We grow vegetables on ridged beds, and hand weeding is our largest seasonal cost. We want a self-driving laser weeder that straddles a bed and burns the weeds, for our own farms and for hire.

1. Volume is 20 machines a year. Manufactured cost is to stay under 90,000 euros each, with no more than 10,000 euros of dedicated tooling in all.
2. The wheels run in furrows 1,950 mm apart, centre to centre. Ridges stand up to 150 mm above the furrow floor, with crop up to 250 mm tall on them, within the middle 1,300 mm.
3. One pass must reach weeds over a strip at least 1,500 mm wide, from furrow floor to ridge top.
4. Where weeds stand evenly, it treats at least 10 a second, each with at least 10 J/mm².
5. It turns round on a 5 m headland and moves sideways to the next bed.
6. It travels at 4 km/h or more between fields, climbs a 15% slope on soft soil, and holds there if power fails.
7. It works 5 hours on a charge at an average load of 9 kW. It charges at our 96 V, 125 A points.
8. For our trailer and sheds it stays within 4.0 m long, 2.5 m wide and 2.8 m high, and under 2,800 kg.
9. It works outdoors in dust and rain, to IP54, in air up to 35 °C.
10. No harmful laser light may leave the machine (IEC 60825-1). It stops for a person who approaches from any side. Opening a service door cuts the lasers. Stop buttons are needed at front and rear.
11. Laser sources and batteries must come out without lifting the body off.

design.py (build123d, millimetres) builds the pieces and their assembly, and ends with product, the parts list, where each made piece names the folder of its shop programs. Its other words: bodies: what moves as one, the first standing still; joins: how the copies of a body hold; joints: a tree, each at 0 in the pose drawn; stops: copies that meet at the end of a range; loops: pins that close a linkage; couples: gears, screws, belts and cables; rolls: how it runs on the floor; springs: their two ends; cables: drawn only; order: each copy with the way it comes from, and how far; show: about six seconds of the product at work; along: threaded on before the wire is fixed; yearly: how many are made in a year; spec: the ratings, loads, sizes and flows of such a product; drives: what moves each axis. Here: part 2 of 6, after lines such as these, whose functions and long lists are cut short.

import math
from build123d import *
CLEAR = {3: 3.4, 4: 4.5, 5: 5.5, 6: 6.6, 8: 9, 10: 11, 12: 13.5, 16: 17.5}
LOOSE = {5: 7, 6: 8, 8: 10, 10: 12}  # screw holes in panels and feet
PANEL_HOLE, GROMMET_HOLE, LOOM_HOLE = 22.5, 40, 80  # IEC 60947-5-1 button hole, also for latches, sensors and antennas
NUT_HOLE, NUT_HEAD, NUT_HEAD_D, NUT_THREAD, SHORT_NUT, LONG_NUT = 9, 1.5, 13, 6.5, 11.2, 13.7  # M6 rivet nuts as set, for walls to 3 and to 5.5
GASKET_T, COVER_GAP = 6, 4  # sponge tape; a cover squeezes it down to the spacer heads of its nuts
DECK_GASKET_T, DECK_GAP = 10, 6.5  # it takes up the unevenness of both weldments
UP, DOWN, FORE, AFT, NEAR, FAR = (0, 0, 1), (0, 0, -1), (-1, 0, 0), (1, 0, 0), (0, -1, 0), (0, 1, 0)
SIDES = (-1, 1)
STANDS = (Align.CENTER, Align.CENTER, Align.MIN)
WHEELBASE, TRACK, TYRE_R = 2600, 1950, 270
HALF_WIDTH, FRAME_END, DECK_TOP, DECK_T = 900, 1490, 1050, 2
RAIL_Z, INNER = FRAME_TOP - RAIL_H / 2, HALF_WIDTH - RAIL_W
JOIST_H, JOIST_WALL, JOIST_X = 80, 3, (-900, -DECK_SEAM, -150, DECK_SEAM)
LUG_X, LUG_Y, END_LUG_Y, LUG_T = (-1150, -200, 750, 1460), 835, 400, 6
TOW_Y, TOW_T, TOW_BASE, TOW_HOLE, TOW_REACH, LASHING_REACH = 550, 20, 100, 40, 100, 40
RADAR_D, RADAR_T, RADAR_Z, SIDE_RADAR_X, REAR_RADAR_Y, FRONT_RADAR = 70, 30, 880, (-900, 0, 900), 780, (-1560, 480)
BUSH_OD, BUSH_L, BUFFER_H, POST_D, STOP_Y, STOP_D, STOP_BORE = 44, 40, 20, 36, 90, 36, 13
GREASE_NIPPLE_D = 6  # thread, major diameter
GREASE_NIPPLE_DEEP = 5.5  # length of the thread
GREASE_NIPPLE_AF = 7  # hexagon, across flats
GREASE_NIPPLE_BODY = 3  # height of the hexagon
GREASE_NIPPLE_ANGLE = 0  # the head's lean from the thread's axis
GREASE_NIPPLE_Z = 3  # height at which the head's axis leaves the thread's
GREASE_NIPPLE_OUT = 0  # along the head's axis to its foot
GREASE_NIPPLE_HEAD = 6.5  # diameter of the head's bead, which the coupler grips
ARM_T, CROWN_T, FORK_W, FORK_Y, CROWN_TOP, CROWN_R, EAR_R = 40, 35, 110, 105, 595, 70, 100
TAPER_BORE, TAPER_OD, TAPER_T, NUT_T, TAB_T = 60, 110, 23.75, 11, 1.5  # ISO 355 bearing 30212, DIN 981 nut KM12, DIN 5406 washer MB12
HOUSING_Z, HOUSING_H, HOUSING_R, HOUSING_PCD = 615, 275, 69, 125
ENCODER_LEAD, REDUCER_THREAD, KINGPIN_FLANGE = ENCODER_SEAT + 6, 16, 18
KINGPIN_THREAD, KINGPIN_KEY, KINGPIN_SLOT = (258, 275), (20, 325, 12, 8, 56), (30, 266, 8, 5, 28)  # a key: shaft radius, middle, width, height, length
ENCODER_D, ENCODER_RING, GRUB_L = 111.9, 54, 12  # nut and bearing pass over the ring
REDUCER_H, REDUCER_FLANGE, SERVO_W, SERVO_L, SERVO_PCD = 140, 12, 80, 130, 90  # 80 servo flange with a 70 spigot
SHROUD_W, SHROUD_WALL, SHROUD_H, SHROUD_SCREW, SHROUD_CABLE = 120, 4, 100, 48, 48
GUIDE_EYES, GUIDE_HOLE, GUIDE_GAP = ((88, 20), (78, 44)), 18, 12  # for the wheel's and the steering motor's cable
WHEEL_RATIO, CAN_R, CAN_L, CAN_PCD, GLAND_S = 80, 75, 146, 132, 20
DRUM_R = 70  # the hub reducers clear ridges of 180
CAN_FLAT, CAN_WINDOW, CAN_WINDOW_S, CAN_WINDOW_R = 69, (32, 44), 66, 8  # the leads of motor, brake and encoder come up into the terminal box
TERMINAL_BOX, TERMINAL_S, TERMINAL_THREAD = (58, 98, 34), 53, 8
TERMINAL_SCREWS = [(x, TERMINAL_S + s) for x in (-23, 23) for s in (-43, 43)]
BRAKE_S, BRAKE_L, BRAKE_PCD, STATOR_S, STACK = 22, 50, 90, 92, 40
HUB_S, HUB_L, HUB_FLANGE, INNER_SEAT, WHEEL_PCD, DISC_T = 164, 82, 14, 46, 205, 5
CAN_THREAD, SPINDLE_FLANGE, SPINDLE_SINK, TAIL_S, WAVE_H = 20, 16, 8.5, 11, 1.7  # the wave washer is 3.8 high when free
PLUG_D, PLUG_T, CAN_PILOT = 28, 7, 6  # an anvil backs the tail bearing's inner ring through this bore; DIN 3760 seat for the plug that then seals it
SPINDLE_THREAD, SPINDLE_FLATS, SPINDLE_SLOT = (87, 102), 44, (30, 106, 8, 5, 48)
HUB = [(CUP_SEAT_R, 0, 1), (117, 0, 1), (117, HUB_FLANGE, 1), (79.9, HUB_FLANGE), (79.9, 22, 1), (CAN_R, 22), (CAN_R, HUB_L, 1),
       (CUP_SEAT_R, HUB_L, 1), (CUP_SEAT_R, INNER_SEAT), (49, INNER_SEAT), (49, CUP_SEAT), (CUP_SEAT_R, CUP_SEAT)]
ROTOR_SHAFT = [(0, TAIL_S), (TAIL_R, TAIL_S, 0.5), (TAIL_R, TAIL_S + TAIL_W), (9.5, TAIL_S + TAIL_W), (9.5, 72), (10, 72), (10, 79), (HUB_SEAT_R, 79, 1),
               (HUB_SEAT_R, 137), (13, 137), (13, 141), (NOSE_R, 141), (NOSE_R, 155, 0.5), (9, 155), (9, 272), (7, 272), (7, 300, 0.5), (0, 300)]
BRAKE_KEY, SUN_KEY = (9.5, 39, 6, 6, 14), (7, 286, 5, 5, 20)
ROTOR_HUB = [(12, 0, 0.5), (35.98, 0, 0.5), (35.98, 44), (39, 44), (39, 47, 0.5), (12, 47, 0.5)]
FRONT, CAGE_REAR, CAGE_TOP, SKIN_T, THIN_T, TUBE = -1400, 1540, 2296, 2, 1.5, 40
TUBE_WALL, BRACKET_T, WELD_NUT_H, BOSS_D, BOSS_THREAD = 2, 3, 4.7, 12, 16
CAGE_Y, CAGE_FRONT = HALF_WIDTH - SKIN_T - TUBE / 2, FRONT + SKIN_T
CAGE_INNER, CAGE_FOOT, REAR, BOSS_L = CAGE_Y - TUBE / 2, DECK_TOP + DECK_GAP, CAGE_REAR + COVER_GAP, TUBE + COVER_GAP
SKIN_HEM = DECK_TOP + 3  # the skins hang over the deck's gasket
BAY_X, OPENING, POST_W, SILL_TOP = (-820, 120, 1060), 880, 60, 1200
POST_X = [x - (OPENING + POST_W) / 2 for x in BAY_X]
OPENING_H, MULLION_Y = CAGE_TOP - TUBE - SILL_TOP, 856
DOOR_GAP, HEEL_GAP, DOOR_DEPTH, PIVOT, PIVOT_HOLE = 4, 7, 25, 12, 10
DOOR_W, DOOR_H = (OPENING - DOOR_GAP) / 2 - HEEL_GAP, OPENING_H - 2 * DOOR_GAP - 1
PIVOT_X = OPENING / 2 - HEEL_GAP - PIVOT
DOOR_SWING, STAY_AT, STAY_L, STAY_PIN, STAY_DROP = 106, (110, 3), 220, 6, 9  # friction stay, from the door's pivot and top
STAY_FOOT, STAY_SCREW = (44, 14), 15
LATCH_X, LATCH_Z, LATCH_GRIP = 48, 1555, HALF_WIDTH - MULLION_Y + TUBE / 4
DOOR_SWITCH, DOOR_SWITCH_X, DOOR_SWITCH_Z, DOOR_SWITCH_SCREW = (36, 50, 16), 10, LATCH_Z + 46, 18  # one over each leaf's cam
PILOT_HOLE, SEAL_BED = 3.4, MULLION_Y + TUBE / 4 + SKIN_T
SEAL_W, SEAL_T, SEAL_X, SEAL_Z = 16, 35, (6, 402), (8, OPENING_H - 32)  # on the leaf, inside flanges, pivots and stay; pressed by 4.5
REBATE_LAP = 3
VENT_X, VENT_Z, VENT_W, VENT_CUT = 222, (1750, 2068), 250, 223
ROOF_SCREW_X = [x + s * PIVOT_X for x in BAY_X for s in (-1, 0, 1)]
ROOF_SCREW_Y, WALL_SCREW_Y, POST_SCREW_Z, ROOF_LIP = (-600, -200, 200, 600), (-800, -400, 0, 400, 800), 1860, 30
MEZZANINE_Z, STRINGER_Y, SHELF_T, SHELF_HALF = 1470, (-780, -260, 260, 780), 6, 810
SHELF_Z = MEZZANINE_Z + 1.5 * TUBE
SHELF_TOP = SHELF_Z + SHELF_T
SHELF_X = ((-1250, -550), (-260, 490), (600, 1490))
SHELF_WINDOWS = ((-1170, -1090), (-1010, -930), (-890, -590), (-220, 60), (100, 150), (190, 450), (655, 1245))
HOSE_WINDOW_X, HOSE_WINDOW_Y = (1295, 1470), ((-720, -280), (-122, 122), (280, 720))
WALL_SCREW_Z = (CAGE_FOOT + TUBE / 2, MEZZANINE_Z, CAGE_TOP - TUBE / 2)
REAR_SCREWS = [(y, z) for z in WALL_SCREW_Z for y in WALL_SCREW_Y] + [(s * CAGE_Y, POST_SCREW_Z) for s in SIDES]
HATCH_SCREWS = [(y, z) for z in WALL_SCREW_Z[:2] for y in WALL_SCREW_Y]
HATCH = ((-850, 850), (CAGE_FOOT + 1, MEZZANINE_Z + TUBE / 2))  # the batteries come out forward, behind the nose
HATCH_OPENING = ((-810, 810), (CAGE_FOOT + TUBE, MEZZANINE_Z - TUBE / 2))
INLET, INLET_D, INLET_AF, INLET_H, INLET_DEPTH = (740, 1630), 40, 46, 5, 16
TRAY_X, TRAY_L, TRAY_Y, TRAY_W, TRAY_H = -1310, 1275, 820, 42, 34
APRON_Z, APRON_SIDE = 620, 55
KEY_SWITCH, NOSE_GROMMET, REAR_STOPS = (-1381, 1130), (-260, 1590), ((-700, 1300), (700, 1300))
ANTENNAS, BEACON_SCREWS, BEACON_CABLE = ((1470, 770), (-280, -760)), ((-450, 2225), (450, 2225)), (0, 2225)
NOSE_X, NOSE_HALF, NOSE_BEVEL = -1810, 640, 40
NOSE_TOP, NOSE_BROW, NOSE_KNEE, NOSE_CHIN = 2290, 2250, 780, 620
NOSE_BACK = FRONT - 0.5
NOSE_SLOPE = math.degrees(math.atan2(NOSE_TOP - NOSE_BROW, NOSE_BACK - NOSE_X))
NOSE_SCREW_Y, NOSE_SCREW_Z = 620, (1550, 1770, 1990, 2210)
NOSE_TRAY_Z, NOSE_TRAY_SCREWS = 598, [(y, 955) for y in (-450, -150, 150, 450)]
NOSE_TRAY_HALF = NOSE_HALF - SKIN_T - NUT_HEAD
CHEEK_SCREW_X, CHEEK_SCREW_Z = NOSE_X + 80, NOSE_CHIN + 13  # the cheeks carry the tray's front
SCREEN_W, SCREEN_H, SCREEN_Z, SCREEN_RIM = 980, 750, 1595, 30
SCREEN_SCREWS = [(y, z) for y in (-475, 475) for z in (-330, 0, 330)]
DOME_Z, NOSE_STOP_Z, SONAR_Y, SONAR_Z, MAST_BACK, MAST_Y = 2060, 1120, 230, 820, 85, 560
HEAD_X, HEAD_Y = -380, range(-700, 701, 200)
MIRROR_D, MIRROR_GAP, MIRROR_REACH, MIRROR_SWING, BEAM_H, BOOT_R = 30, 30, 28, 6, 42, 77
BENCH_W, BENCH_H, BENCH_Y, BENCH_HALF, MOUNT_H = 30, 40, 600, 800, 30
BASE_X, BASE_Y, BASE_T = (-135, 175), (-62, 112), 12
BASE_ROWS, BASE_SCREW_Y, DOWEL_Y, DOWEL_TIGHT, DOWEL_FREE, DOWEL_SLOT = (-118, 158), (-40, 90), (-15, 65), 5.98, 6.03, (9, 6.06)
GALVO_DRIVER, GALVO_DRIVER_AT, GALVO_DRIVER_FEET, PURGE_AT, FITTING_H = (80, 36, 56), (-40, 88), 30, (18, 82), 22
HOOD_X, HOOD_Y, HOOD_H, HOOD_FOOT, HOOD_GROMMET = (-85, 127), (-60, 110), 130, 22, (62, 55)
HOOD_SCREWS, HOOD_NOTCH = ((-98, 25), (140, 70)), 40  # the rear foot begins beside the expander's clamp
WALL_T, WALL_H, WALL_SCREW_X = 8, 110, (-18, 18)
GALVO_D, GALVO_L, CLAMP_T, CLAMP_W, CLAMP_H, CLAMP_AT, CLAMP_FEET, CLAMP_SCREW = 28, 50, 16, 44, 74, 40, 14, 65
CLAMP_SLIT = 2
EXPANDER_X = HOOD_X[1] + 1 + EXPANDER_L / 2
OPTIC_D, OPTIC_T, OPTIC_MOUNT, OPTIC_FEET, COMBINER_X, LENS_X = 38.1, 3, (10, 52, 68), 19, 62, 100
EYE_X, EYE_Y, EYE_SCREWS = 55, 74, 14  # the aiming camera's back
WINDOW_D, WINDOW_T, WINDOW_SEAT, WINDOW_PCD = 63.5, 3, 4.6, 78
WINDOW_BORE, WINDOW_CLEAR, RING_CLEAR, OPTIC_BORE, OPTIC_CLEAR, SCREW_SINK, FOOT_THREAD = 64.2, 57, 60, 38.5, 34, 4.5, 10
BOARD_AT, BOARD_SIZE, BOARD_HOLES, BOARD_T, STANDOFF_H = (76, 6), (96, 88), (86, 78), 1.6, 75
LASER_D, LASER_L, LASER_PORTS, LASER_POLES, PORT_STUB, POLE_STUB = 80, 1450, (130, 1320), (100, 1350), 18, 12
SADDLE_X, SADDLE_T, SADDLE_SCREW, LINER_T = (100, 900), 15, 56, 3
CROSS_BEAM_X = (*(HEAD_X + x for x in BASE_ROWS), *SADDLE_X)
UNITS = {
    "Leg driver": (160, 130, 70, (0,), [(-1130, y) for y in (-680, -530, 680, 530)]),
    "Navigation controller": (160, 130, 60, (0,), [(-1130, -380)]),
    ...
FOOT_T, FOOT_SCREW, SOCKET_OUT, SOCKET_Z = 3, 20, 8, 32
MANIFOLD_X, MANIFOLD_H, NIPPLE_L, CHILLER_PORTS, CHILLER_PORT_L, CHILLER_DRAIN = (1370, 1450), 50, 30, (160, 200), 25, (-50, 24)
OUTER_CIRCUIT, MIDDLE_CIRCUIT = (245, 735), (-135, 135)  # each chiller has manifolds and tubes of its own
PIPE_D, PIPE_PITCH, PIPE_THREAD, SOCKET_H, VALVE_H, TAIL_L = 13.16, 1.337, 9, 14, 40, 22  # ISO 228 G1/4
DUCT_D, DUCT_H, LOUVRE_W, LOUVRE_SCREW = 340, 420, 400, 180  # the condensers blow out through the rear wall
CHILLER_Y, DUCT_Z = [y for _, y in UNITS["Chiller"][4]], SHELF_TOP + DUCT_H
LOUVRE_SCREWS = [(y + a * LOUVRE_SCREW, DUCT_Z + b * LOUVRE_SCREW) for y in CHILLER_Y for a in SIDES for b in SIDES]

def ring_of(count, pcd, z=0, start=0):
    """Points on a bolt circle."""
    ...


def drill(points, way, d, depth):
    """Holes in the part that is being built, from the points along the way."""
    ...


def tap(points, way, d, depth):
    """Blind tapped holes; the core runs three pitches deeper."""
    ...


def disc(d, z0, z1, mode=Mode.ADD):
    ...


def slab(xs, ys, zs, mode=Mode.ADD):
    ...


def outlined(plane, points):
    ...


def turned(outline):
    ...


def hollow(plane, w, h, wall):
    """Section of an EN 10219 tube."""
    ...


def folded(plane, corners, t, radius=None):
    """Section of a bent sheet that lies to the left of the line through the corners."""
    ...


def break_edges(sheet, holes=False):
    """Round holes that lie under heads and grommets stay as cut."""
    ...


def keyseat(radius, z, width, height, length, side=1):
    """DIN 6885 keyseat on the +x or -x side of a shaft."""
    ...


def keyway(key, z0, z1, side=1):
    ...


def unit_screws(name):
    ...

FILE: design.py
def make_wheel_hub():
    with BuildPart() as hub:
        revolve(turned(HUB), Axis.Z)
        drill(ring_of(5, WHEEL_PCD), UP, 12, HUB_FLANGE)
        tap(ring_of(6, CAN_PCD, HUB_L), DOWN, 8, REDUCER_THREAD)
    return hub.part


def make_rotor_shaft():
    with BuildPart() as shaft:
        revolve(turned(ROTOR_SHAFT), Axis.Z)
        for key in (BRAKE_KEY, SUN_KEY):
            extrude(keyseat(*key), 10, mode=Mode.SUBTRACT)
    return shaft.part


def make_rotor_hub():
    with BuildPart() as hub:
        revolve(turned(ROTOR_HUB), Axis.Z)
    return hub.part


# ---- Cabinet

POST_H = CAGE_TOP - CAGE_FOOT - 2 * TUBE
PIVOT_OFF = HALF_WIDTH - PIVOT - CAGE_Y


def plain_tube(w, h, length):
    with BuildPart() as tube:
        extrude(hollow(Plane.XY, w, h, TUBE_WALL), length)
    return tube.part


def make_door_post():
    return plain_tube(POST_W, TUBE, POST_H)


def make_corner_post():
    with BuildPart() as post:
        add(plain_tube(TUBE, TUBE, POST_H))
        drill([(TUBE / 2, 0, POST_SCREW_Z - CAGE_FOOT - TUBE)], FORE, NUT_HOLE, TUBE_WALL)
    return post.part


def make_mullion():
    with BuildPart() as mullion:
        add(plain_tube(TUBE, TUBE / 2, OPENING_H))
        drill([(a * DOOR_SWITCH_X, TUBE / 4, DOOR_SWITCH_Z - SILL_TOP + b * DOOR_SWITCH_SCREW) for a in SIDES for b in SIDES], NEAR, PILOT_HOLE, TUBE_WALL)
    return mullion.part


def make_rebate_frame():
    """A rim round a pair of doors' opening, with a strip down its middle."""
    rim, screw_z = SEAL_W + REBATE_LAP, DOOR_GAP + DOOR_H - STAY_DROP - STAY_FOOT[1] / 2
    with BuildPart() as frame:
        slab((-OPENING / 2, OPENING / 2), (0, OPENING_H), (-SKIN_T, 0))
        for s in SIDES:
            slab((s * (SEAL_X[0] + rim), s * (SEAL_X[1] - rim)), (SEAL_Z[0] + rim, SEAL_Z[1] - rim), (-SKIN_T, 0), Mode.SUBTRACT)
            with Locations((s * (PIVOT_X - STAY_AT[0]), screw_z)), GridLocations(2 * STAY_SCREW, 0, 2, 1):
                Hole(CLEAR[5] / 2)
    return frame.part


def make_pivot_boss():
    """Takes a door's pivot at one end and a roof screw at the other; the web between them keeps the rain out."""
    with BuildPart() as boss:
        Cylinder(BOSS_D / 2, BOSS_L, align=STANDS)
        tap([(0, 0, 0)], UP, 6, BOSS_THREAD)
        tap([(0, 0, BOSS_L)], DOWN, 6, BOSS_THREAD)
    return boss.part


def make_nose_post():
    """Carries the nose's screws to the rails above and below."""
    foot = MEZZANINE_Z + TUBE / 2
    with BuildPart() as post:
        extrude(folded(Plane.XY.offset(foot), [(0, TUBE / 2), (0, -TUBE / 2), (35, -TUBE / 2)], BRACKET_T), CAGE_TOP - TUBE - foot)
        drill([(0, 0, z) for z in NOSE_SCREW_Z], AFT, LOOSE[5], BRACKET_T)
    return post.part


def make_long_rail():
    return plain_tube(TUBE, TUBE, CAGE_REAR - CAGE_FRONT)


def make_cross_rail():
    return plain_tube(TUBE, TUBE, 2 * CAGE_INNER)


def make_top_rail():
    with BuildPart() as rail:
        extrude(hollow(Plane.YZ.offset(CAGE_FRONT), TUBE, TUBE, TUBE_WALL), CAGE_REAR - CAGE_FRONT)
        with Locations(*[(x, -PIVOT_OFF) for x in ROOF_SCREW_X]):
            Hole(BOSS_D / 2)
    return rail.part


def make_sill():
    with BuildPart() as sill:
        extrude(hollow(Plane.YZ, TUBE, TUBE, TUBE_WALL), OPENING / 2, both=True)
        drill([(s * PIVOT_X, -PIVOT_OFF, TUBE / 2) for s in SIDES], DOWN, BOSS_D, TUBE)
    return sill.part


def make_end_rail():
    with BuildPart() as rail:
        extrude(hollow(Plane.XZ, TUBE, TUBE, TUBE_WALL), CAGE_INNER, both=True)
        drill([(0, y, TUBE / 2) for y in ROOF_SCREW_Y], DOWN, NUT_HOLE, TUBE_WALL)
        drill([(TUBE / 2, y, 0) for y in WALL_SCREW_Y], FORE, NUT_HOLE, TUBE_WALL)
    return rail.part


def make_cage_lug():
    with BuildPart() as lug:
        Box(40, 2 * (CAGE_INNER - LUG_Y), LUG_T, align=STANDS)
        Hole(LOOSE[8] / 2)
    return lug.part


def make_side_skin():
    with BuildPart() as skin:
        slab((FRONT, CAGE_REAR), (SKIN_HEM - DECK_TOP, CAGE_TOP - DECK_TOP), (-SKIN_T / 2, SKIN_T / 2))
        with BuildSketch():
            with Locations(*[(x, SILL_TOP + OPENING_H / 2 - DECK_TOP) for x in BAY_X]):
                RectangleRounded(OPENING, OPENING_H, 2)
            with Locations((KEY_SWITCH[0], KEY_SWITCH[1] - DECK_TOP)):
                Circle(PANEL_HOLE / 2)
        extrude(amount=SKIN_T, both=True, mode=Mode.SUBTRACT)
        break_edges(skin)
    return skin.part


def make_front_wall():
    half = HALF_WIDTH - SKIN_T
    with BuildPart() as wall:
        slab((-half, half), (SKIN_HEM, CAGE_TOP), (0, SKIN_T))
        slab(*HATCH_OPENING, (0, SKIN_T), Mode.SUBTRACT)
        for points, d in (([(s * NOSE_SCREW_Y, z) for s in SIDES for z in NOSE_SCREW_Z], LOOSE[5]), (HATCH_SCREWS, NUT_HOLE + 1),
                          ([NOSE_GROMMET], GROMMET_HOLE), ([INLET], INLET_D + 0.5)):
            with Locations(*points):
                Hole(d / 2)
        break_edges(wall)
    return wall.part


def make_front_hatch():
    with BuildPart() as hatch:
        slab(*HATCH, (0, SKIN_T))
        fillet(hatch.edges().filter_by(Axis.Z), 4)
        with Locations(*HATCH_SCREWS):
            Hole(LOOSE[6] / 2)
        break_edges(hatch)
    return hatch.part


def make_rear_wall():
    with BuildPart() as wall:
        slab((-HALF_WIDTH, HALF_WIDTH), (DECK_TOP, CAGE_TOP), (0, SKIN_T))
        with Locations(BEACON_CABLE, *REAR_SCREWS):
            Hole(LOOSE[6] / 2)
        with Locations(*REAR_STOPS):
            Hole(PANEL_HOLE / 2)
        with Locations(*BEACON_SCREWS, *LOUVRE_SCREWS):
            Hole(LOOSE[5] / 2)
        with Locations(*[(y, DUCT_Z) for y in CHILLER_Y]):
            Hole(DUCT_D / 2)
        break_edges(wall)
    return wall.part


BULKHEAD_X, BULKHEAD_VENTS = POST_X[1] - TUBE / 2 - THIN_T, [(s * 500, VENT_Z[1]) for s in SIDES]
LOOMS = [(y, SHELF_TOP + SOCKET_Z + 10) for y in STRINGER_Y[1:3]]


def make_bulkhead():
    with BuildPart() as wall:
        with BuildSketch():
            with Locations((0, SHELF_Z)):
                Rectangle(2 * CAGE_INNER, CAGE_TOP - 10 - SHELF_Z, align=(Align.CENTER, Align.MIN))
            with Locations(*LOOMS):
                Circle(LOOM_HOLE / 2, mode=Mode.SUBTRACT)
            with Locations(*BULKHEAD_VENTS):
                RectangleRounded(VENT_CUT, VENT_CUT, 1, mode=Mode.SUBTRACT)  # two fans draw the computers' heat into the vented bays
        extrude(amount=THIN_T)
    return wall.part


def shelf(span):
    with BuildPart() as plate:
        slab(span, (-SHELF_HALF, SHELF_HALF), (0, SHELF_T))
        for window in SHELF_WINDOWS:
            if span[0] < window[0] < span[1]:
                slab(window, (90 - SHELF_HALF, SHELF_HALF - 90), (0, SHELF_T), Mode.SUBTRACT)
        with Locations(*[p for name in UNITS for p in unit_screws(name) if span[0] < p[0] < span[1]]):
            Hole(6 / 2)
    return plate.part


def make_front_shelf():
    return shelf(SHELF_X[0])


def make_middle_shelf():
    return shelf(SHELF_X[1])


CIRCUITS = [(-OUTER_CIRCUIT[1], -OUTER_CIRCUIT[0]), MIDDLE_CIRCUIT, OUTER_CIRCUIT]
MANIFOLD_ENDS = [(x, y, s) for x in MANIFOLD_X for span in CIRCUITS for y, s in zip(span, SIDES)]
MANIFOLD_SCREWS = [(x, y + 18 * s) for x, y, s in MANIFOLD_ENDS]


def make_rear_shelf():
    with BuildPart() as plate:
        add(shelf(SHELF_X[2]))
        for span in HOSE_WINDOW_Y:
            slab(HOSE_WINDOW_X, span, (0, SHELF_T), Mode.SUBTRACT)
        with Locations(*MANIFOLD_SCREWS):
            Hole(6 / 2)
    return plate.part


def make_cable_tray():
    section = [(-TRAY_W / 2, 0), (-TRAY_W / 2, -TRAY_H), (TRAY_W / 2, -TRAY_H), (TRAY_W / 2, 0)]
    with BuildPart() as tray:
        extrude(folded(Plane.YZ, section, THIN_T), TRAY_L)
    return tray.part


def roof_panel(front, rear, last=False):
    """One bay of the roof, with a lip down each side; the last has one down the rear wall too."""
    half, top, relief = HALF_WIDTH + THIN_T + 1, THIN_T, 2 * THIN_T + 1
    eaves = [(half, top - ROOF_LIP), (half, top), (-half, top), (-half, top - ROOF_LIP)]
    with BuildPart() as roof:
        extrude(folded(Plane.YZ.offset(front), eaves, THIN_T), rear - front - relief * last)
        if last:
            extrude(folded(Plane.XZ, [(rear, top - ROOF_LIP), (rear, top), (front, top)], THIN_T), half - relief, both=True)
        for points, d in ((ROOF_SCREWS, LOOSE[6]), (ANTENNAS, PANEL_HOLE)):
            drill([(x, y, 0) for x, y in points], UP, d, THIN_T)
        break_edges(roof)
    return roof.part


def make_front_roof():  # the roof is welded from three sheets
    return roof_panel(FRONT - 5, POST_X[1])


def make_middle_roof():
    return roof_panel(*POST_X[1:])


def make_rear_roof():
    return roof_panel(POST_X[2], REAR + SKIN_T + THIN_T + 5, True)


END_RAIL_X = (CAGE_FRONT + TUBE / 2, CAGE_REAR - TUBE / 2)
ROOF_SCREWS = [(x, s * (HALF_WIDTH - PIVOT)) for x in ROOF_SCREW_X for s in SIDES] + [(x, y) for x in END_RAIL_X for y in ROOF_SCREW_Y]


def gasket(outside, openings, holes=(), t=GASKET_T):
    with BuildPart() as tape:
        slab(*outside, (0, t))
        for opening in openings:
            slab(*opening, (0, t), Mode.SUBTRACT)
        if holes:
            with Locations(*holes):
                Hole(NUT_HEAD_D / 2 + 0.5)
    return tape.part


CAGE_PLAN, CAGE_SPAN = ((CAGE_FRONT, CAGE_REAR), (SKIN_T - HALF_WIDTH, HALF_WIDTH - SKIN_T)), (-CAGE_INNER, CAGE_INNER)


def between(rails):
    return [(a + TUBE / 2, b - TUBE / 2) for a, b in zip(rails, rails[1:])]


def make_roof_gasket():
    return gasket(CAGE_PLAN, [(bay, CAGE_SPAN) for bay in between((END_RAIL_X[0], *POST_X[1:], END_RAIL_X[1]))], ROOF_SCREWS)


def make_deck_gasket():
    return gasket(CAGE_PLAN, [(bay, CAGE_SPAN) for bay in between(END_RAIL_X)], t=DECK_GASKET_T)


def make_rear_gasket():
    return gasket((CAGE_PLAN[1], (CAGE_FOOT, CAGE_TOP)), [(CAGE_SPAN, tier) for tier in between(WALL_SCREW_Z)], REAR_SCREWS)


def make_hatch_gasket():
    return gasket(HATCH, [HATCH_OPENING], HATCH_SCREWS)


def make_apron():
    half = HALF_WIDTH + SKIN_T + 3
    with BuildPart() as apron:
        extrude(folded(Plane.XY, [(-APRON_SIDE, -half), (SKIN_T, -half), (SKIN_T, half), (-APRON_SIDE, half)], SKIN_T), CAGE_FOOT + TUBE - APRON_Z)
        drill([(0, y, WALL_SCREW_Z[0] - APRON_Z) for y in WALL_SCREW_Y], AFT, LOOSE[6], SKIN_T)
        drill([(0, s * REAR_RADAR_Y, RADAR_Z - APRON_Z) for s in SIDES], AFT, PANEL_HOLE, SKIN_T)
        with BuildSketch(Plane.YZ):
            with Locations(*[(s * TOW_Y, RAIL_Z - APRON_Z) for s in SIDES]):
                RectangleRounded(TOW_T + 10, TOW_BASE, 4)  # for the tow eyes
        extrude(amount=SKIN_T, mode=Mode.SUBTRACT)
        break_edges(apron)
    return apron.part


DOOR_Z = SILL_TOP + DOOR_GAP


def stay_pin(swing):
    """How far along the leaf the stay's pin lies at that opening."""
    foot = Vector(*STAY_AT).rotate(Axis.Z, swing)
    return foot.X + math.sqrt(STAY_L ** 2 - (foot.Y - STAY_AT[1]) ** 2)


def make_left_door():
    """From the foot of its pivot; the leaf runs toward +x and faces -y."""
    heel, edge, face, back, relief = -PIVOT, DOOR_W - PIVOT, -PIVOT, DOOR_DEPTH - PIVOT, 2 * THIN_T + 0.5
    with BuildPart() as door:
        extrude(folded(Plane.XY.offset(relief), [(heel, back), (heel, face), (edge, face), (edge, back)], THIN_T), DOOR_H - 2 * relief)
        extrude(folded(Plane.YZ.offset(heel + relief), [(back, DOOR_H), (face, DOOR_H), (face, 0), (back, 0)], THIN_T), DOOR_W - 2 * relief)
        drill([(0, 0, 0)], UP, PIVOT_HOLE, DOOR_H)
        start, end = round(stay_pin(DOOR_SWING) - STAY_PIN / 2, 1), stay_pin(0) + STAY_PIN
        with BuildSketch(Plane.XY.offset(DOOR_H)):
            with Locations(((start + end) / 2, STAY_AT[1])):
                SlotOverall(end - start, STAY_PIN + 0.5)  # its end stops the door
        extrude(amount=-THIN_T, mode=Mode.SUBTRACT)
        with BuildSketch(Plane.XZ.offset(PIVOT)):
            with Locations((PIVOT_X - LATCH_X, LATCH_Z - DOOR_Z)):
                Circle(PANEL_HOLE / 2)
                Rectangle(20.2, PANEL_HOLE + 1, mode=Mode.INTERSECT)  # flats keep the latch from turning
        extrude(amount=-THIN_T, mode=Mode.SUBTRACT)
    return door.part


def make_left_vent_door():
    with BuildPart() as door:
        add(make_left_door())
        with BuildSketch(Plane.XZ.offset(PIVOT)):
            with Locations(*[(PIVOT_X - VENT_X, z - DOOR_Z) for z in VENT_Z]):
                RectangleRounded(VENT_CUT, VENT_CUT, 1)
        extrude(amount=-THIN_T, mode=Mode.SUBTRACT)
    return door.part


def make_right_door():
    with BuildPart() as door:
        add(make_left_door())
        mirror(about=Plane.YZ, mode=Mode.REPLACE)
    return door.part


def make_right_vent_door():
    with BuildPart() as door:
        add(make_left_vent_door())
        mirror(about=Plane.YZ, mode=Mode.REPLACE)
    return door.part


PIVOT_BUSH = [(4.1, 0), (8, 0), (8, DOOR_GAP), (5.03, DOOR_GAP), (5.03, 8.5, 0.3), (4.1, 8.5)]


def make_pivot_bush():
    with BuildPart() as bush:
        revolve(turned(PIVOT_BUSH), Axis.Z)
    return bush.part


# ---- Nose

def make_nose_skin():
    brow, knee, chin, back = (NOSE_X, NOSE_BROW), (NOSE_X, NOSE_KNEE), (NOSE_X + NOSE_BEVEL, NOSE_CHIN), (NOSE_BACK, NOSE_TOP)
    half = NOSE_HALF - NOSE_BEVEL - 1
    with BuildPart() as skin:
        extrude(folded(Plane.XZ, [back, brow, knee, chin], SKIN_T), half, both=True)
        for start, end, inward, full, wide in ((brow, back, -1, NOSE_BEVEL, NOSE_HALF), (knee, chin, 1, math.dist(knee, chin) - 2, NOSE_HALF - SKIN_T - 1.5)):
            along = Vector(end[0] - start[0], 0, end[1] - start[1])
            facet = Plane((start[0], 0, start[1]), along, along.cross(Vector(FAR)))
            wing = [(5, half), (full, wide), (along.length, wide)]  # top and chin widen over the bevels
            extrude(outlined(facet, [(u, -v) for u, v in wing] + wing[::-1]), inward * SKIN_T)
        slab((NOSE_X, NOSE_X + SKIN_T), (SCREEN_RIM - SCREEN_W / 2, SCREEN_W / 2 - SCREEN_RIM),
             (SCREEN_Z + SCREEN_RIM - SCREEN_H / 2, SCREEN_Z + SCREEN_H / 2 - SCREEN_RIM), Mode.SUBTRACT)
        drill([(NOSE_X, y, SCREEN_Z + z) for y, z in SCREEN_SCREWS], AFT, LOOSE[5], SKIN_T)
        drill([(NOSE_X, 0, DOME_Z), (NOSE_X, 0, NOSE_STOP_Z), *[(NOSE_X, y, SONAR_Z) for y in (-SONAR_Y, 0, SONAR_Y)]], AFT, PANEL_HOLE, SKIN_T)
        with Locations(MAST_FOOT):
            Hole(PANEL_HOLE / 2, 5)
        break_edges(skin)
    return skin.part


MAST_FOOT = Pos(NOSE_BACK, MAST_Y, NOSE_TOP) * Rot(0, -NOSE_SLOPE, 0) * Pos(-MAST_BACK, 0, 0)


def make_near_nose_cheek():
    root, tip = (NOSE_X + NOSE_BEVEL, -NOSE_HALF), (NOSE_X + 0.7, NOSE_BEVEL - NOSE_HALF - 0.7)
    slope, land = math.radians(NOSE_SLOPE), 2.5  # the edges run square across the bend, and so far past it

    def under_top(x):
        return NOSE_BROW + (x - NOSE_X) * math.tan(slope) - SKIN_T / math.cos(slope)

    level = under_top(root[0] - land)
    top = [(NOSE_X, level), (root[0] + land, level), *[(x, under_top(x)) for x in (root[0] + land, FRONT)]]
    with BuildPart() as cheek:
        extrude(folded(Plane.XY.offset(NOSE_CHIN), [tip, root, (FRONT, -NOSE_HALF), (FRONT, 35 - NOSE_HALF)], SKIN_T), NOSE_TOP - NOSE_CHIN)
        extrude(outlined(Plane.XZ, [*top, (FRONT, NOSE_TOP), (NOSE_X, NOSE_TOP)]), NOSE_HALF, mode=Mode.SUBTRACT)
        slab((FRONT - 2 * land, FRONT), (-NOSE_HALF, 0), (NOSE_TOP - 3, NOSE_TOP), Mode.SUBTRACT)
        slab((-FRAME_END - 6, FRONT), (-NOSE_HALF, 0), (NOSE_CHIN, DECK_TOP + 3), Mode.SUBTRACT)  # clears the frame
        slab((FRONT - COVER_GAP - SKIN_T - 2, FRONT), (-NOSE_HALF, 0), (NOSE_CHIN, HATCH[1][1] + 3), Mode.SUBTRACT)  # and the hatch
        bevel = Plane((*root, 0), (1, -1, 0), (-1, -1, 0))
        wide = NOSE_BEVEL * math.sqrt(2)
        extrude(outlined(bevel, [(-land, NOSE_CHIN), (-land, NOSE_CHIN + 9), (-wide, NOSE_KNEE + 2), (-wide, NOSE_CHIN)]), -SKIN_T, mode=Mode.SUBTRACT)
        extrude(outlined(bevel, [(-land, level - 0.5), (-land, level), (-wide, level), (-wide, under_top(NOSE_X))]), -SKIN_T, mode=Mode.SUBTRACT)
        drill([(FRONT, -NOSE_SCREW_Y, z) for z in NOSE_SCREW_Z], FORE, LOOSE[5], SKIN_T)
        drill([(CHEEK_SCREW_X, -NOSE_HALF, CHEEK_SCREW_Z)], FAR, LOOSE[6], SKIN_T)
        break_edges(cheek)
    return cheek.part


def make_far_nose_cheek():
    with BuildPart() as cheek:
        add(make_near_nose_cheek())
        mirror(about=Plane.XZ, mode=Mode.REPLACE)
    return cheek.part


def make_nose_tray():
    front, half, lip, relief = NOSE_X + NOSE_BEVEL + 4 + FRAME_END + NUT_HEAD, NOSE_TRAY_HALF, 50, 2 * SKIN_T + 0.5
    with BuildPart() as tray:
        extrude(folded(Plane.XZ, [(front, lip), (front, 0), (0, 0), (0, RAIL_Z - NOSE_TRAY_Z)], SKIN_T), half - relief, both=True)
        extrude(folded(Plane.YZ.offset(front + relief), [(-half, lip), (-half, 0), (half, 0), (half, lip)], SKIN_T), -front - 2 * relief)
        drill([(0, y, z - NOSE_TRAY_Z) for y, z in NOSE_TRAY_SCREWS], FORE, LOOSE[6], SKIN_T)
        drill([(CHEEK_SCREW_X + FRAME_END + NUT_HEAD, -half, CHEEK_SCREW_Z - NOSE_TRAY_Z)], FAR, NUT_HOLE, 2 * half)
        break_edges(tray)
    return tray.part


# ---- Optical bench and scanners

def make_bench_runner():
    with BuildPart() as beam:
        slab((CROSS_BEAM_X[0] - BENCH_W / 2, CROSS_BEAM_X[-1] + BENCH_W / 2), (-BENCH_W / 2, BENCH_W / 2), (0, BENCH_H))
        tap([(x, 0, BENCH_H) for x in CROSS_BEAM_X], DOWN, 8, 18)
        with Locations(*[(x, 0) for x in JOIST_X[2:]]):
            Hole(CLEAR[8] / 2)
    return beam.part


def cross_beam(screws):
    with BuildPart() as beam:
        Box(BENCH_W, 2 * BENCH_HALF - 14, BENCH_H, align=STANDS)
        with GridLocations(0, 2 * BENCH_Y, 1, 2):
            Hole(CLEAR[8] / 2)
        tap([(0, y - MIRROR_GAP + dy, BENCH_H) for y in HEAD_Y for dy in screws], DOWN, 6, 16)
    return beam.part


def make_scanner_beam():
    with BuildPart() as beam:
        add(cross_beam(BASE_SCREW_Y))
        with Locations(*[(0, y - MIRROR_GAP + dy) for y in HEAD_Y for dy in DOWEL_Y]):
            Hole(DOWEL_TIGHT / 2)
    return beam.part


def make_saddle_beam():
    return cross_beam((-SADDLE_SCREW, SADDLE_SCREW))


SADDLE_H = BASE_T + BEAM_H


def make_tube_saddle():
    with BuildPart() as saddle:
        with BuildSketch(Plane.YZ):
            Rectangle(2 * SADDLE_SCREW + 14, SADDLE_H, align=(Align.CENTER, Align.MAX))
            Circle(LASER_D / 2 + LINER_T, mode=Mode.SUBTRACT)
        extrude(amount=SADDLE_T / 2, both=True)
        drill([(0, s * SADDLE_SCREW, 0) for s in SIDES], DOWN, CLEAR[6], SADDLE_H)
    return saddle.part


OPTIC_PLACES = [Pos(COMBINER_X, 0, 0) * Rot(0, 0, 135), Pos(LENS_X, 0, 0)]
BASE_UNDER_SCREWS = [*[(x, -BEAM_H - WALL_T / 2) for x in WALL_SCREW_X], *[(-CLAMP_AT, MIRROR_GAP + s * CLAMP_FEET) for s in SIDES],
                     *[tuple((place * Pos(0, s * OPTIC_FEET)).position)[:2] for place in OPTIC_PLACES for s in SIDES],
                     *[(GALVO_DRIVER_AT[0] + s * GALVO_DRIVER_FEET, GALVO_DRIVER_AT[1]) for s in SIDES], *[(EXPANDER_X, s * CLAMP_FEET) for s in SIDES]]
STANDOFFS = [(BOARD_AT[0] + a * BOARD_HOLES[0] / 2, BOARD_AT[1] + b * BOARD_HOLES[1] / 2) for a in SIDES for b in SIDES]
EYE_FEET = [(EYE_X + s * EYE_SCREWS, EYE_Y + 16) for s in SIDES]
WINDOW_SCREWS = [(x, y + MIRROR_GAP) for x, y, _ in ring_of(3, WINDOW_PCD)]


def make_scanner_base():
    with BuildPart() as base:
        slab(BASE_X, BASE_Y, (-BASE_T, 0))
        drill([(0, MIRROR_GAP, 0)], DOWN, WINDOW_CLEAR, BASE_T)
        drill([(0, MIRROR_GAP, -BASE_T)], UP, WINDOW_BORE, WINDOW_SEAT)
        drill([(x, y, -BASE_T) for x, y in BASE_UNDER_SCREWS], UP, 8, SCREW_SINK)
        for d, points in ((CLEAR[4], BASE_UNDER_SCREWS), (3, STANDOFFS), (4, [*EYE_FEET, *HOOD_SCREWS, *WINDOW_SCREWS]), (8, [PURGE_AT]),
                          (CLEAR[6], [(x, y) for x in BASE_ROWS for y in BASE_SCREW_Y]), (DOWEL_FREE, [(BASE_ROWS[0], DOWEL_Y[0])])):
            with Locations(*points):
                Hole(d / 2)
        with BuildSketch():
            with Locations((BASE_ROWS[0], DOWEL_Y[1])):
                SlotOverall(*DOWEL_SLOT, rotation=90)
        extrude(amount=-BASE_T, mode=Mode.SUBTRACT)
    return base.part


def make_scanner_wall():
    with BuildPart() as wall:
        with BuildSketch(Plane.XZ) as side:
            Rectangle(56, WALL_H, align=(Align.CENTER, Align.MIN))
            fillet(side.vertices().group_by(Axis.Y)[-1], 6)
        extrude(amount=WALL_T / 2, both=True)
        drill([(s * CLAMP_FEET, -WALL_T / 2, BEAM_H + CLAMP_AT) for s in SIDES], FAR, CLEAR[4], WALL_T)
        tap([(x, 0, 0) for x in WALL_SCREW_X], UP, 4, FOOT_THREAD)
    return wall.part


def make_galvo_clamp():
    with BuildPart() as clamp:
        Box(CLAMP_T, CLAMP_W, CLAMP_H, align=STANDS)
        drill([(-CLAMP_T / 2, 0, BEAM_H)], AFT, GALVO_D, CLAMP_T)
        slab((-CLAMP_T, CLAMP_T), (-CLAMP_SLIT / 2, CLAMP_SLIT / 2), (BEAM_H, CLAMP_H), Mode.SUBTRACT)
        drill([(0, CLAMP_W / 2, CLAMP_SCREW)], NEAR, CLEAR[4], CLAMP_W / 2)
        drill([(0, 0, CLAMP_SCREW)], NEAR, 4, CLAMP_W / 2)
        tap([(0, s * CLAMP_FEET, 0) for s in SIDES], UP, 4, FOOT_THREAD)
    return clamp.part


def make_optic_mount():
    with BuildPart() as mount:
        Box(*OPTIC_MOUNT, align=STANDS)
        drill([(OPTIC_MOUNT[0] / 2, 0, BEAM_H)], FORE, OPTIC_CLEAR, OPTIC_MOUNT[0])
        drill([(OPTIC_MOUNT[0] / 2, 0, BEAM_H)], FORE, OPTIC_BORE, OPTIC_T)
        tap([(0, s * OPTIC_FEET, 0) for s in SIDES], UP, 4, FOOT_THREAD)
    return mount.part

def make_camera_bracket():
    with BuildPart() as bracket:
        extrude(folded(Plane.YZ, [(0, BEAM_H + 20), (0, 0), (24, 0)], BRACKET_T), 21, both=True)
        drill([(s * EYE_SCREWS, 0, BEAM_H) for s in SIDES], FAR, CLEAR[4], BRACKET_T)
        drill([(x - EYE_X, y - EYE_Y, 0) for x, y in EYE_FEET], UP, CLEAR[4], BRACKET_T)
    return bracket.part


def make_window_ring():
    with BuildPart() as ring:
        Cylinder(WINDOW_PCD / 2 + 6, BRACKET_T, align=STANDS)
        Hole(RING_CLEAR / 2)
        with PolarLocations(WINDOW_PCD / 2, 3):
            Hole(CLEAR[4] / 2)
    return ring.part


def make_scanner_hood():
    (x0, x1), (y0, y1), relief = HOOD_X, HOOD_Y, 2 * THIN_T + 0.3
    hat = [(x1, 0.5), (x1, HOOD_H), (x0, HOOD_H), (x0, THIN_T), (x0 - HOOD_FOOT, THIN_T)]
    with BuildPart() as hood:
        extrude(folded(Plane.XZ.offset(relief - y1), hat, THIN_T), y1 - y0 - 2 * relief)
        extrude(folded(Plane.YZ.offset(x0 + relief), [(y1, 0.5), (y1, HOOD_H), (y0, HOOD_H), (y0, 0.5)], THIN_T), x1 - x0 - 2 * relief)
        slab((x1 - THIN_T, x1), (HOOD_NOTCH - 2, y1 - relief), (0, 5), Mode.SUBTRACT)
        extrude(folded(Plane.XZ.offset(relief - y1), [(x1 + HOOD_FOOT, THIN_T), (x1, THIN_T), (x1, 5)], THIN_T), y1 - relief - HOOD_NOTCH)
        drill([(x1, 0, BEAM_H)], FORE, 20, THIN_T)
        drill([(*HOOD_GROMMET, HOOD_H)], DOWN, GROMMET_HOLE, THIN_T)
        drill([(x, y, 0) for x, y in HOOD_SCREWS], UP, 5.5, THIN_T)
    return hood.part


def make_scanner_board():
    with BuildPart() as board:
        with BuildSketch():
            Rectangle(*BOARD_SIZE)
            with GridLocations(*BOARD_HOLES, 2, 2):
                Circle(3.2 / 2, mode=Mode.SUBTRACT)
        extrude(amount=BOARD_T)
    return board.part


# ---- Cooling

def manifold(start, end):
    with BuildPart() as pipe:
        extrude(hollow(Plane.XZ.offset(-end), TUBE, TUBE, TUBE_WALL), end - start)
        drill([(0, y, -TUBE / 2) for y in HEAD_Y if start < y < end], UP, 10, TUBE_WALL)
        drill([(0, y, TUBE / 2) for y in CHILLER_Y if start < y < end], DOWN, 10, TUBE_WALL)
    return pipe.part


def make_manifold():
    return manifold(*OUTER_CIRCUIT)


def make_middle_manifold():
    return manifold(*MIDDLE_CIRCUIT)


def make_manifold_foot():
    with BuildPart() as foot:
        extrude(folded(Plane.YZ, [(0, MANIFOLD_H + 24), (0, 0), (30, 0)], BRACKET_T, 4), 24, both=True)
        drill([(0, 18, 0)], UP, LOOSE[6], BRACKET_T)
    return foot.part


# ---- Standard parts

CAP_HEAD = {3: (5.5, 2.5), 4: (7, 3), 5: (8.5, 4), 6: (10, 5), 8: (13, 6), 10: (16, 8), 12: (18, 10), 16: (24, 14)}
BUTTON_HEAD = {4: (7.6, 2.2, 2.5), 5: (9.5, 2.75, 3), 6: (10.5, 3.3, 4)}


def make_screw(name):
    standard, size = name.split(" M")
    d, length = map(int, size.split("x"))
    with BuildPart() as screw:
        if standard == "ISO4762":
            (head, key), top = CAP_HEAD[d], d
            disc(head, 0, top)
        elif standard == "ISO7380":
            head, top, key = BUTTON_HEAD[d]
            rise, flat = 0.85 * top, 0.35 * d + 0.25
            sunk = (head ** 2 / 4 - flat ** 2 + rise ** 2) / (2 * rise)  # the dome's centre, under its top
            with Locations((0, 0, top - sunk)):
                Sphere(math.hypot(sunk, flat))
            disc(head, 0, top, Mode.INTERSECT)
        else:
            with BuildSketch():
                RegularPolygon(0.75 * d, 6, major_radius=False)
            extrude(amount=0.625 * d)
        disc(d, -length, 0)
        if standard != "ISO4017":
            with BuildSketch(Plane.XY.offset(top)):
                RegularPolygon(key / 2, 6, major_radius=False)
            extrude(amount=-0.55 * top, mode=Mode.SUBTRACT)
    return screw.part


def make_tapping_screw():  # ISO 7049 ST4.2 x 25
    with BuildPart() as screw:
        revolve(turned([(0, -25), (0.4, -25), (2.1, -21.6), (2.1, 0), (4, 0), (4, 3.5, 1.4), (0, 3.5)]), Axis.Z)
    return screw.part


def make_ring(bore, outside, height):
    with BuildPart() as ring:
        Cylinder(outside / 2, height, align=STANDS)
        if bore:
            Hole(bore / 2)
    return ring.part


def make_taper_cup():
    with BuildPart() as cup:
        revolve(turned([(45.4, 0), (TAPER_OD / 2, 0, 1.5), (TAPER_OD / 2, 19), (50.5, 19)]), Axis.Z)
    return cup.part


def make_taper_cone():
    with BuildPart() as cone:
        revolve(turned([(TAPER_BORE / 2, 1.75), (36, 1.75), (36, 5), (45.9, 2), (50.2, 18), (41, 20.5), (41, TAPER_T), (TAPER_BORE / 2, TAPER_T, 2)]),
                Axis.Z)  # the rollers as one ring
    return cone.part


def make_lock_nut():
    with BuildPart() as nut:
        revolve(turned([(TAPER_BORE / 2, 0), (40, 0), (40, NUT_T, 2), (TAPER_BORE / 2, NUT_T)]), Axis.Z)
        with PolarLocations(40, 4):
            Box(6, 7, NUT_T, align=STANDS, mode=Mode.SUBTRACT)
    return nut.part


def make_tab_washer():
    """As set: one tab lies in the shaft's slot, one is bent into the nut's."""
    with BuildPart() as washer:
        disc(80, 0, TAB_T)  # without the unused tabs
        Hole(TAPER_BORE / 2 + 0.1)
        slab((27.5, 31), (-3.9, 3.9), (0, TAB_T))
        slab((37.2, 37.2 + TAB_T), (-3.4, 3.4), (0, 6))
    return washer.part


def make_wave_washer():
    sheet = 0.4
    wave = (WAVE_H - sheet) / 2
    rims = [Edge.make_spline([(x, y, wave * (1 + math.cos(3 * math.atan2(y, x)))) for x, y, _ in ring_of(36, d)], periodic=True) for d in (29, 34.6)]
    with BuildPart() as washer:
        extrude(Face.make_surface_from_curves(*rims), sheet, dir=UP)
    return washer.part


def make_motor_plug():
    """A steel cup in a rubber jacket; its shut face lies outward."""
    r, wall = PLUG_D / 2, 1.5
    with BuildPart() as plug:
        revolve(turned([(0, 0), (r, 0, 0.3), (r, PLUG_T, 0.7), (r - wall, PLUG_T), (r - wall, wall), (0, wall)]), Axis.Z)
    return plug.part


def make_set_screw():
    with BuildPart() as screw:
        revolve(turned([(0, -GRUB_L), (2.5, -GRUB_L, 0.6), (2.5, 0), (0, 0)]), Axis.Z)
        with BuildSketch():
            RegularPolygon(2.5 / 2, 6, major_radius=False)
        extrude(amount=-3, mode=Mode.SUBTRACT)
    return screw.part


def make_grease_nipple_nipple():
    lean = math.radians(GREASE_NIPPLE_ANGLE)
    along = (math.sin(lean), 0, math.cos(lean))
    with BuildPart() as nipple:
        Cylinder(GREASE_NIPPLE_D / 2, GREASE_NIPPLE_DEEP, align=(Align.CENTER, Align.CENTER, Align.MAX))
        chamfer(nipple.edges().group_by(Axis.Z)[0], 0.6)
        with BuildSketch():
            RegularPolygon(GREASE_NIPPLE_AF / 2, 6, major_radius=False, rotation=30)  # a flat faces +x
        extrude(amount=GREASE_NIPPLE_BODY)
        with BuildSketch(Plane(origin=(0, 0, GREASE_NIPPLE_Z), x_dir=(along[2], 0, -along[0]), z_dir=(0, -1, 0))):  # half the head
            f = GREASE_NIPPLE_OUT
            Polygon((0, 0), (3, 0), (3, f), (2.45, f + 1.4), (2.45, f + 2.8), (GREASE_NIPPLE_HEAD / 2, f + 3.8), (GREASE_NIPPLE_HEAD / 2, f + 4.9), (1.6, f + 7.5), (0, f + 7.5), align=None)
        revolve(axis=Axis((0, 0, GREASE_NIPPLE_Z), along))
        with Locations(Plane(origin=(0, 0, GREASE_NIPPLE_Z), x_dir=(along[2], 0, -along[0]), z_dir=along).offset(GREASE_NIPPLE_OUT + 7.5)):
            Cylinder(1, 1, mode=Mode.SUBTRACT)
            with Locations((0, 0, -0.9)):
                Sphere(0.9)  # the ball that closes it
        with Locations((0, 0, -GREASE_NIPPLE_DEEP)):
            Cylinder(1.25, GREASE_NIPPLE_DEEP + GREASE_NIPPLE_Z, align=(Align.CENTER, Align.CENTER, Align.MIN), mode=Mode.SUBTRACT)
    return nipple.part


def make_key(key):
    with BuildPart() as bar:
        extrude(keyseat(*key), key[3])
    return bar.part


def make_buffer():
    """Its stud is cut to length, as is the bench mount's."""
    with BuildPart() as buffer:
        revolve(turned([(0, -12), (4, -12), (4, 0), (20, 0), (20, BUFFER_H, 3), (0, BUFFER_H)]), Axis.Z)
    return buffer.part


def make_bench_mount():
    with BuildPart() as mount:
        revolve(turned([(0, -10), (4, -10), (4, 0), (20, 0), (20, MOUNT_H), (4, MOUNT_H), (4, MOUNT_H - 12), (0, MOUNT_H - 12)]), Axis.Z)
    return mount.part


def make_grommet(hole, panel, bores):
    """Split, so that it closes round cables that have their plugs; each bore (x, y, d) grips its cable."""
    lip = hole / 2 + 4
    with BuildPart() as grommet:
        revolve(turned([(0, 2), (lip, 2, 0.8), (lip, 0), (hole / 2, 0), (hole / 2, -panel), (lip, -panel), (lip, -panel - 2, 0.8),
                        (0, -panel - 2)]), Axis.Z)
        for x, y, d in bores:
            with Locations((x, y)):
                Hole(d / 2)
    return grommet.part


def make_cable_gland(d, bore):
    with BuildPart() as gland:
        revolve(turned([(bore / 2, -9), (d / 2, -9), (d / 2, 0), (d / 2 + 1, 0), (d / 2 + 1, 14 + d / 2, 3), (bore / 2, 14 + d / 2)]), Axis.Z)
        with BuildSketch():
            RegularPolygon({12: 15, 20: 24}[d] / 2, 6, major_radius=False)
            Circle(bore / 2, mode=Mode.SUBTRACT)
        extrude(amount=5)
    return gland.part


def make_rivet_nut(depth, head):
    """As set, filling its hole."""
    with BuildPart() as nut:
        disc(NUT_HEAD_D, 0, head)
        disc(NUT_HOLE, -depth, 0)  # without the knurl and the collar that folds out behind the wall
        Hole(6 / 2)
        disc(7.2, NUT_THREAD - depth, head, Mode.SUBTRACT)
    return nut.part


def make_earth_stud():  # ISO 13918 PT M6 x 12
    with BuildPart() as pin:
        revolve(turned([(0, 0), (3.75, 0), (3.75, 1), (3, 1), (3, 12, 0.6), (0, 12)]), Axis.Z)
    return pin.part


def make_earth_nut():
    with BuildPart() as nut:
        with BuildSketch():
            RegularPolygon(5, 6, major_radius=False)
        extrude(amount=5.2)
        disc(9, 5.2, 7)
        Hole(6 / 2)
    return nut.part


def make_o_ring():
    with BuildPart() as ring:
        Torus(30.5, 1)
    return ring.part


def make_standoff():
    with BuildPart() as standoff:
        with BuildSketch():
            RegularPolygon(2.75, 6, major_radius=False)
        extrude(amount=STANDOFF_H)
        disc(3, -6, 0)
        disc(3, STANDOFF_H - 8, STANDOFF_H, Mode.SUBTRACT)
    return standoff.part


def make_pivot_screw():
    with BuildPart() as screw:
        revolve(turned([(0, -11), (3, -11, 0.6), (3, 0), (4, 0), (4, 10), (6.5, 10), (6.5, 15.5, 0.5), (0, 15.5)]), Axis.Z)
        with BuildSketch(Plane.XY.offset(15.5)):
            RegularPolygon(2, 6, major_radius=False)
        extrude(amount=-3.3, mode=Mode.SUBTRACT)
    return screw.part


def make_cable_bush(panel):
    r = GUIDE_HOLE / 2
    with BuildPart() as bush:
        revolve(turned([(6, 2), (r + 2, 2, 0.8), (r + 2, 0), (r, 0), (r, -panel), (r + 0.6, -panel), (r - 1, -panel - 3), (6, -panel - 3)]), Axis.Z)
    return bush.part


def make_weld_nut():  # DIN 977 M5
    with BuildPart() as nut:
        with BuildSketch():
            RegularPolygon(4, 6, major_radius=False)
        extrude(amount=WELD_NUT_H)
        disc(15.5, 0, 1)
        Hole(5 / 2)
    return nut.part


def make_panel_nut():
    with BuildPart() as nut:
        with BuildSketch():
            RegularPolygon(27 / 2, 6, major_radius=False)
            Circle(22 / 2, mode=Mode.SUBTRACT)
        extrude(amount=-5)
    return nut.part


def make_hose_nipple():
    with BuildPart() as nipple:
        revolve(turned([(3.5, -2), (4.9, -2), (4.9, 0), (7, 0), (7, 8), (5, 8), (5, 22), (5.7, 22), (4.6, NIPPLE_L), (3.5, NIPPLE_L)]), Axis.Z)
    return nipple.part


def make_weld_socket():
    with BuildPart() as socket:
        revolve(turned([(4, -2), (4.9, -2), (4.9, 0), (9, 0), (9, SOCKET_H), (PIPE_D / 2, SOCKET_H), (PIPE_D / 2, 2), (4, 2)]), Axis.Z)
    return socket.part


def branch_fitting():
    """A body between a male thread and a hose tail."""
    end = VALVE_H + TAIL_L
    with BuildPart() as fitting:
        revolve(turned([(0, -PIPE_THREAD), (PIPE_D / 2, -PIPE_THREAD), (PIPE_D / 2, 0), (5, 0), (5, end - 8), (5.7, end - 8), (4.6, end), (0, end)]), Axis.Z)
        with BuildSketch():
            RegularPolygon(10, 6, major_radius=False, rotation=30)
        extrude(amount=VALVE_H)
        Hole(3.5)
    return fitting.part


def make_shut_off_valve():
    with BuildPart() as valve:
        add(branch_fitting())
        slab((-22, -10), (-3, 3), (12, VALVE_H - 4))  # its lever, open
    return valve.part


def make_flow_switch():
    with BuildPart() as switch:
        add(branch_fitting())
        slab((-18, -10), (-5, 5), (6, VALVE_H))  # reed contact
    return switch.part


def make_drain_valve():
    with BuildPart() as valve:
        add(make_grommet(PANEL_HOLE, DECK_T, []))
        disc(16, -24, 0)  # the lips
        disc(12, -22, 2, Mode.SUBTRACT)
        slab((-20, 20), (-3, 3), (0, 2), Mode.SUBTRACT)
    return valve.part


def make_purge_fitting():
    with BuildPart() as fitting:
        revolve(turned([(2.5, -5.5), (4, -5.5), (4, 0), (6.5, 0), (6.5, FITTING_H, 0.5), (4, FITTING_H), (4, 8), (2.5, 8)]), Axis.Z)
    return fitting.part


def make_purge_nozzle():
    """Hangs under the base and blows along +x, over the window's outer face."""
    with BuildPart() as nozzle:
        disc(8, 0, 5.5)
        disc(14, -12, 0)
        disc(5, -8, 5.5, Mode.SUBTRACT)
        slab((0, 7), (-4, 4), (-6, -4.5), Mode.SUBTRACT)
    return nozzle.part


# ---- Bought drives

def make_steering_reducer_case():
    with BuildPart() as case:
        revolve(turned([(36, -5), (55.98, -5, 0.5), (55.98, 0), (HOUSING_R, 0), (HOUSING_R, REDUCER_FLANGE), (55, REDUCER_FLANGE), (55, REDUCER_H, 1),
                        (35, REDUCER_H), (35, REDUCER_H - 4), (15.05, REDUCER_H - 4), (15.05, 97), (45.05, 97), (45.05, 18), (36, 18)]), Axis.Z)
        drill(ring_of(6, HOUSING_PCD), UP, CLEAR[6], REDUCER_FLANGE)
        drill(ring_of(4, SERVO_PCD, REDUCER_H, 45), DOWN, 6, 15)
        drill(ring_of(2, 2 * SHROUD_SCREW, REDUCER_H), DOWN, 4, 10)
    return case.part


def make_steering_reducer_output():
    with BuildPart() as carrier:
        revolve(turned([(20, -2, 0.5), (35, -2), (35, 18.05), (45, 18.05), (45, 96.95), (8.2, 96.95), (8.2, 69), (0, 69), (0, 66), (20, 66)]), Axis.Z)
        for s in SIDES:
            keyway(KINGPIN_KEY, -2, 66, s)
    return carrier.part


SERVO_KEY = (9.5, -20, 6, 6, 22)


def make_steering_reducer_input():
    with BuildPart() as sun:
        disc(30, 98, REDUCER_H - 5)
        disc(16, 70, 98)
        disc(19, REDUCER_H - 37, REDUCER_H, Mode.SUBTRACT)
        keyway(SERVO_KEY, REDUCER_H - 37, REDUCER_H)
    return sun.part


def make_steering_motor():
    with BuildPart() as motor:
        with BuildSketch():
            RectangleRounded(SERVO_W, SERVO_W, 6)
        extrude(amount=SERVO_L)
        with Locations((0, 0, 8)), GridLocations(SERVO_W, SERVO_W, 2, 2):
            Box(29, 29, SERVO_L, align=STANDS, mode=Mode.SUBTRACT)
        disc(69.96, -3, 0)
        slab((-SHROUD_CABLE - 5, SHROUD_CABLE + 5), (SERVO_W / 2 - 1, SHROUD_CABLE + 5), (40, 70))  # socket housing
        drill(ring_of(4, SERVO_PCD, 0, 45), UP, CLEAR[6], 8)
        disc(19.1, -3, 12, Mode.SUBTRACT)
        disc(45, 11.95, 100.05, Mode.SUBTRACT)
    return motor.part


def make_steering_rotor():
    with BuildPart() as rotor:
        disc(19, -35, 12)
        disc(44, 12, 100)
        extrude(keyseat(*SERVO_KEY), SERVO_KEY[3])
    return rotor.part


def make_wheel_brake():
    with BuildPart() as brake:
        revolve(turned([(16, 0), (51.5, 0), (51.5, BRAKE_L, 1), (16, BRAKE_L), (16, 14.05), (40, 14.05), (40, 6.95), (16, 6.95)]), Axis.Z)
        drill(ring_of(3, BRAKE_PCD, 0, 90), UP, CLEAR[5], BRAKE_L)
    return brake.part


def make_brake_disc():
    with BuildPart() as rotor:
        revolve(turned([(9.5, 7), (39, 7), (39, 14), (15, 14), (15, 27), (9.5, 27)]), Axis.Z)
        keyway(BRAKE_KEY, 7, 27)
    return rotor.part


def make_wheel_encoder():
    with BuildPart() as reader:
        disc(101, 0, 6)
        Hole(26)
        drill(ring_of(3, BRAKE_PCD, 0, 90), UP, CLEAR[5], 6)
    return reader.part


def make_wheel_stator():
    with BuildPart() as stator:
        revolve(turned([(43.5, 0), (45, 0), (45, -6.5, 2), (54, -6.5, 2), (54, 0), (57.47, 0), (57.47, STACK), (54, STACK), (54, STACK + 6.5, 2),
                        (45, STACK + 6.5, 2), (45, STACK), (43.5, STACK)]), Axis.Z)
    return stator.part


def make_terminal_box():
    """On the motor can's flat, in the can's frame."""
    (width, length, height), wall = TERMINAL_BOX, 10
    with BuildPart() as box:
        for inset, depth, mode in ((0, height, Mode.ADD), (wall, height - wall, Mode.SUBTRACT)):
            with BuildSketch(Plane.XZ.offset(CAN_FLAT)):
                with Locations((0, TERMINAL_S)):
                    RectangleRounded(width - 2 * inset, length - inset, 4)
            extrude(amount=depth, mode=mode)
        drill([(x, -CAN_FLAT, s) for x, s in TERMINAL_SCREWS], NEAR, CLEAR[4], height)
        drill([(0, -CAN_FLAT, GLAND_S)], NEAR, 20, height)  # EN 62444 gland M20 x 1.5
    return box.part


def make_hub_reducer_drum():
    with BuildPart() as drum:
        revolve(turned([(45.05, -5), (54.98, -5, 0.5), (54.98, 0), (CAN_R, 0), (CAN_R, REDUCER_FLANGE, 1), (DRUM_R, REDUCER_FLANGE),
                        (DRUM_R, 100, 4), (22, 100), (22, 98), (20, 98), (20, 100), (0, 100), (0, 94), (45.05, 94)]), Axis.Z)
        drill(ring_of(6, CAN_PCD), UP, CLEAR[8], REDUCER_FLANGE)
        drill(ring_of(6, CAN_PCD, REDUCER_FLANGE), UP, 15, 100)
        with BuildSketch(Plane.XY.offset(100)):
            RegularPolygon(5, 6, major_radius=False)  # a key turns the cap, which frees the wheel for towing
        extrude(amount=-4, mode=Mode.SUBTRACT)
    return drum.part


def make_hub_reducer_carrier():
    with BuildPart() as carrier:
        disc(90, 3, 90)
        Hole(12.05)
        with BuildSketch():
            Circle(27.99)
            Rectangle(60, SPINDLE_FLATS, mode=Mode.INTERSECT)
        extrude(amount=25, mode=Mode.SUBTRACT)
    return carrier.part


def make_hub_reducer_sun():
    with BuildPart() as sun:
        disc(24, 26, 93)
        disc(13.99, 26, 56, Mode.SUBTRACT)
        keyway(SUN_KEY, 26, 56)
    return sun.part


def make_rim():
    """12 x 3.50 drop-centre rim, about the middle of the tyre."""
    face = HUB_S + HUB_FLANGE - FORK_Y
    lip = [(170, 52), (170, 45), (152.5, 45), (152.5, 26), (138, 16)]
    back = [(134, 18), (148.5, 28), (148.5, 49), (166, 49), (166, 52)]
    with BuildPart() as rim:
        revolve(turned([*lip, *[(r, -z) for r, z in lip[::-1] + back[::-1]], *back]), Axis.Z)
        revolve(turned([(80, face), (120, face), (130, 5), (135, 5), (124.5, face + DISC_T), (80, face + DISC_T)]), Axis.Z)
        drill(ring_of(5, WHEEL_PCD, face), UP, CLEAR[12], DISC_T)
        with Locations(Pos(-100, 100, -22) * Rot(0, 0, 135) * Rot(0, -150, 0)):
            Cylinder(4, 32, align=STANDS)  # valve
    return rim.part


def make_tyre():
    with BuildPart() as tyre:
        with BuildSketch(Plane.XZ):
            with BuildLine():
                Polyline((170, 45), (152.5, 45), (152.5, 32), (170, 32))
                ThreePointArc((170, 32), (252, 0), (170, -32))
                Polyline((170, -32), (152.5, -32), (152.5, -45), (170, -45))
                ThreePointArc((170, -45), (212, -72), (254, -58))
                ThreePointArc((254, -58), (TYRE_R, 0), (254, 58))
                ThreePointArc((254, 58), (212, 72), (170, 45))
            make_face()
        revolve(axis=Axis.Z)
        for s in SIDES:  # chevron lugs
            with PolarLocations(TYRE_R, 18, 5 * s), Locations(Pos(0, 0, 50 * s) * Rot(0, -14 * s, 0) * Rot(25 * s, 0, 0)):
                Box(36, 46, 70, mode=Mode.SUBTRACT)
    return tyre.part
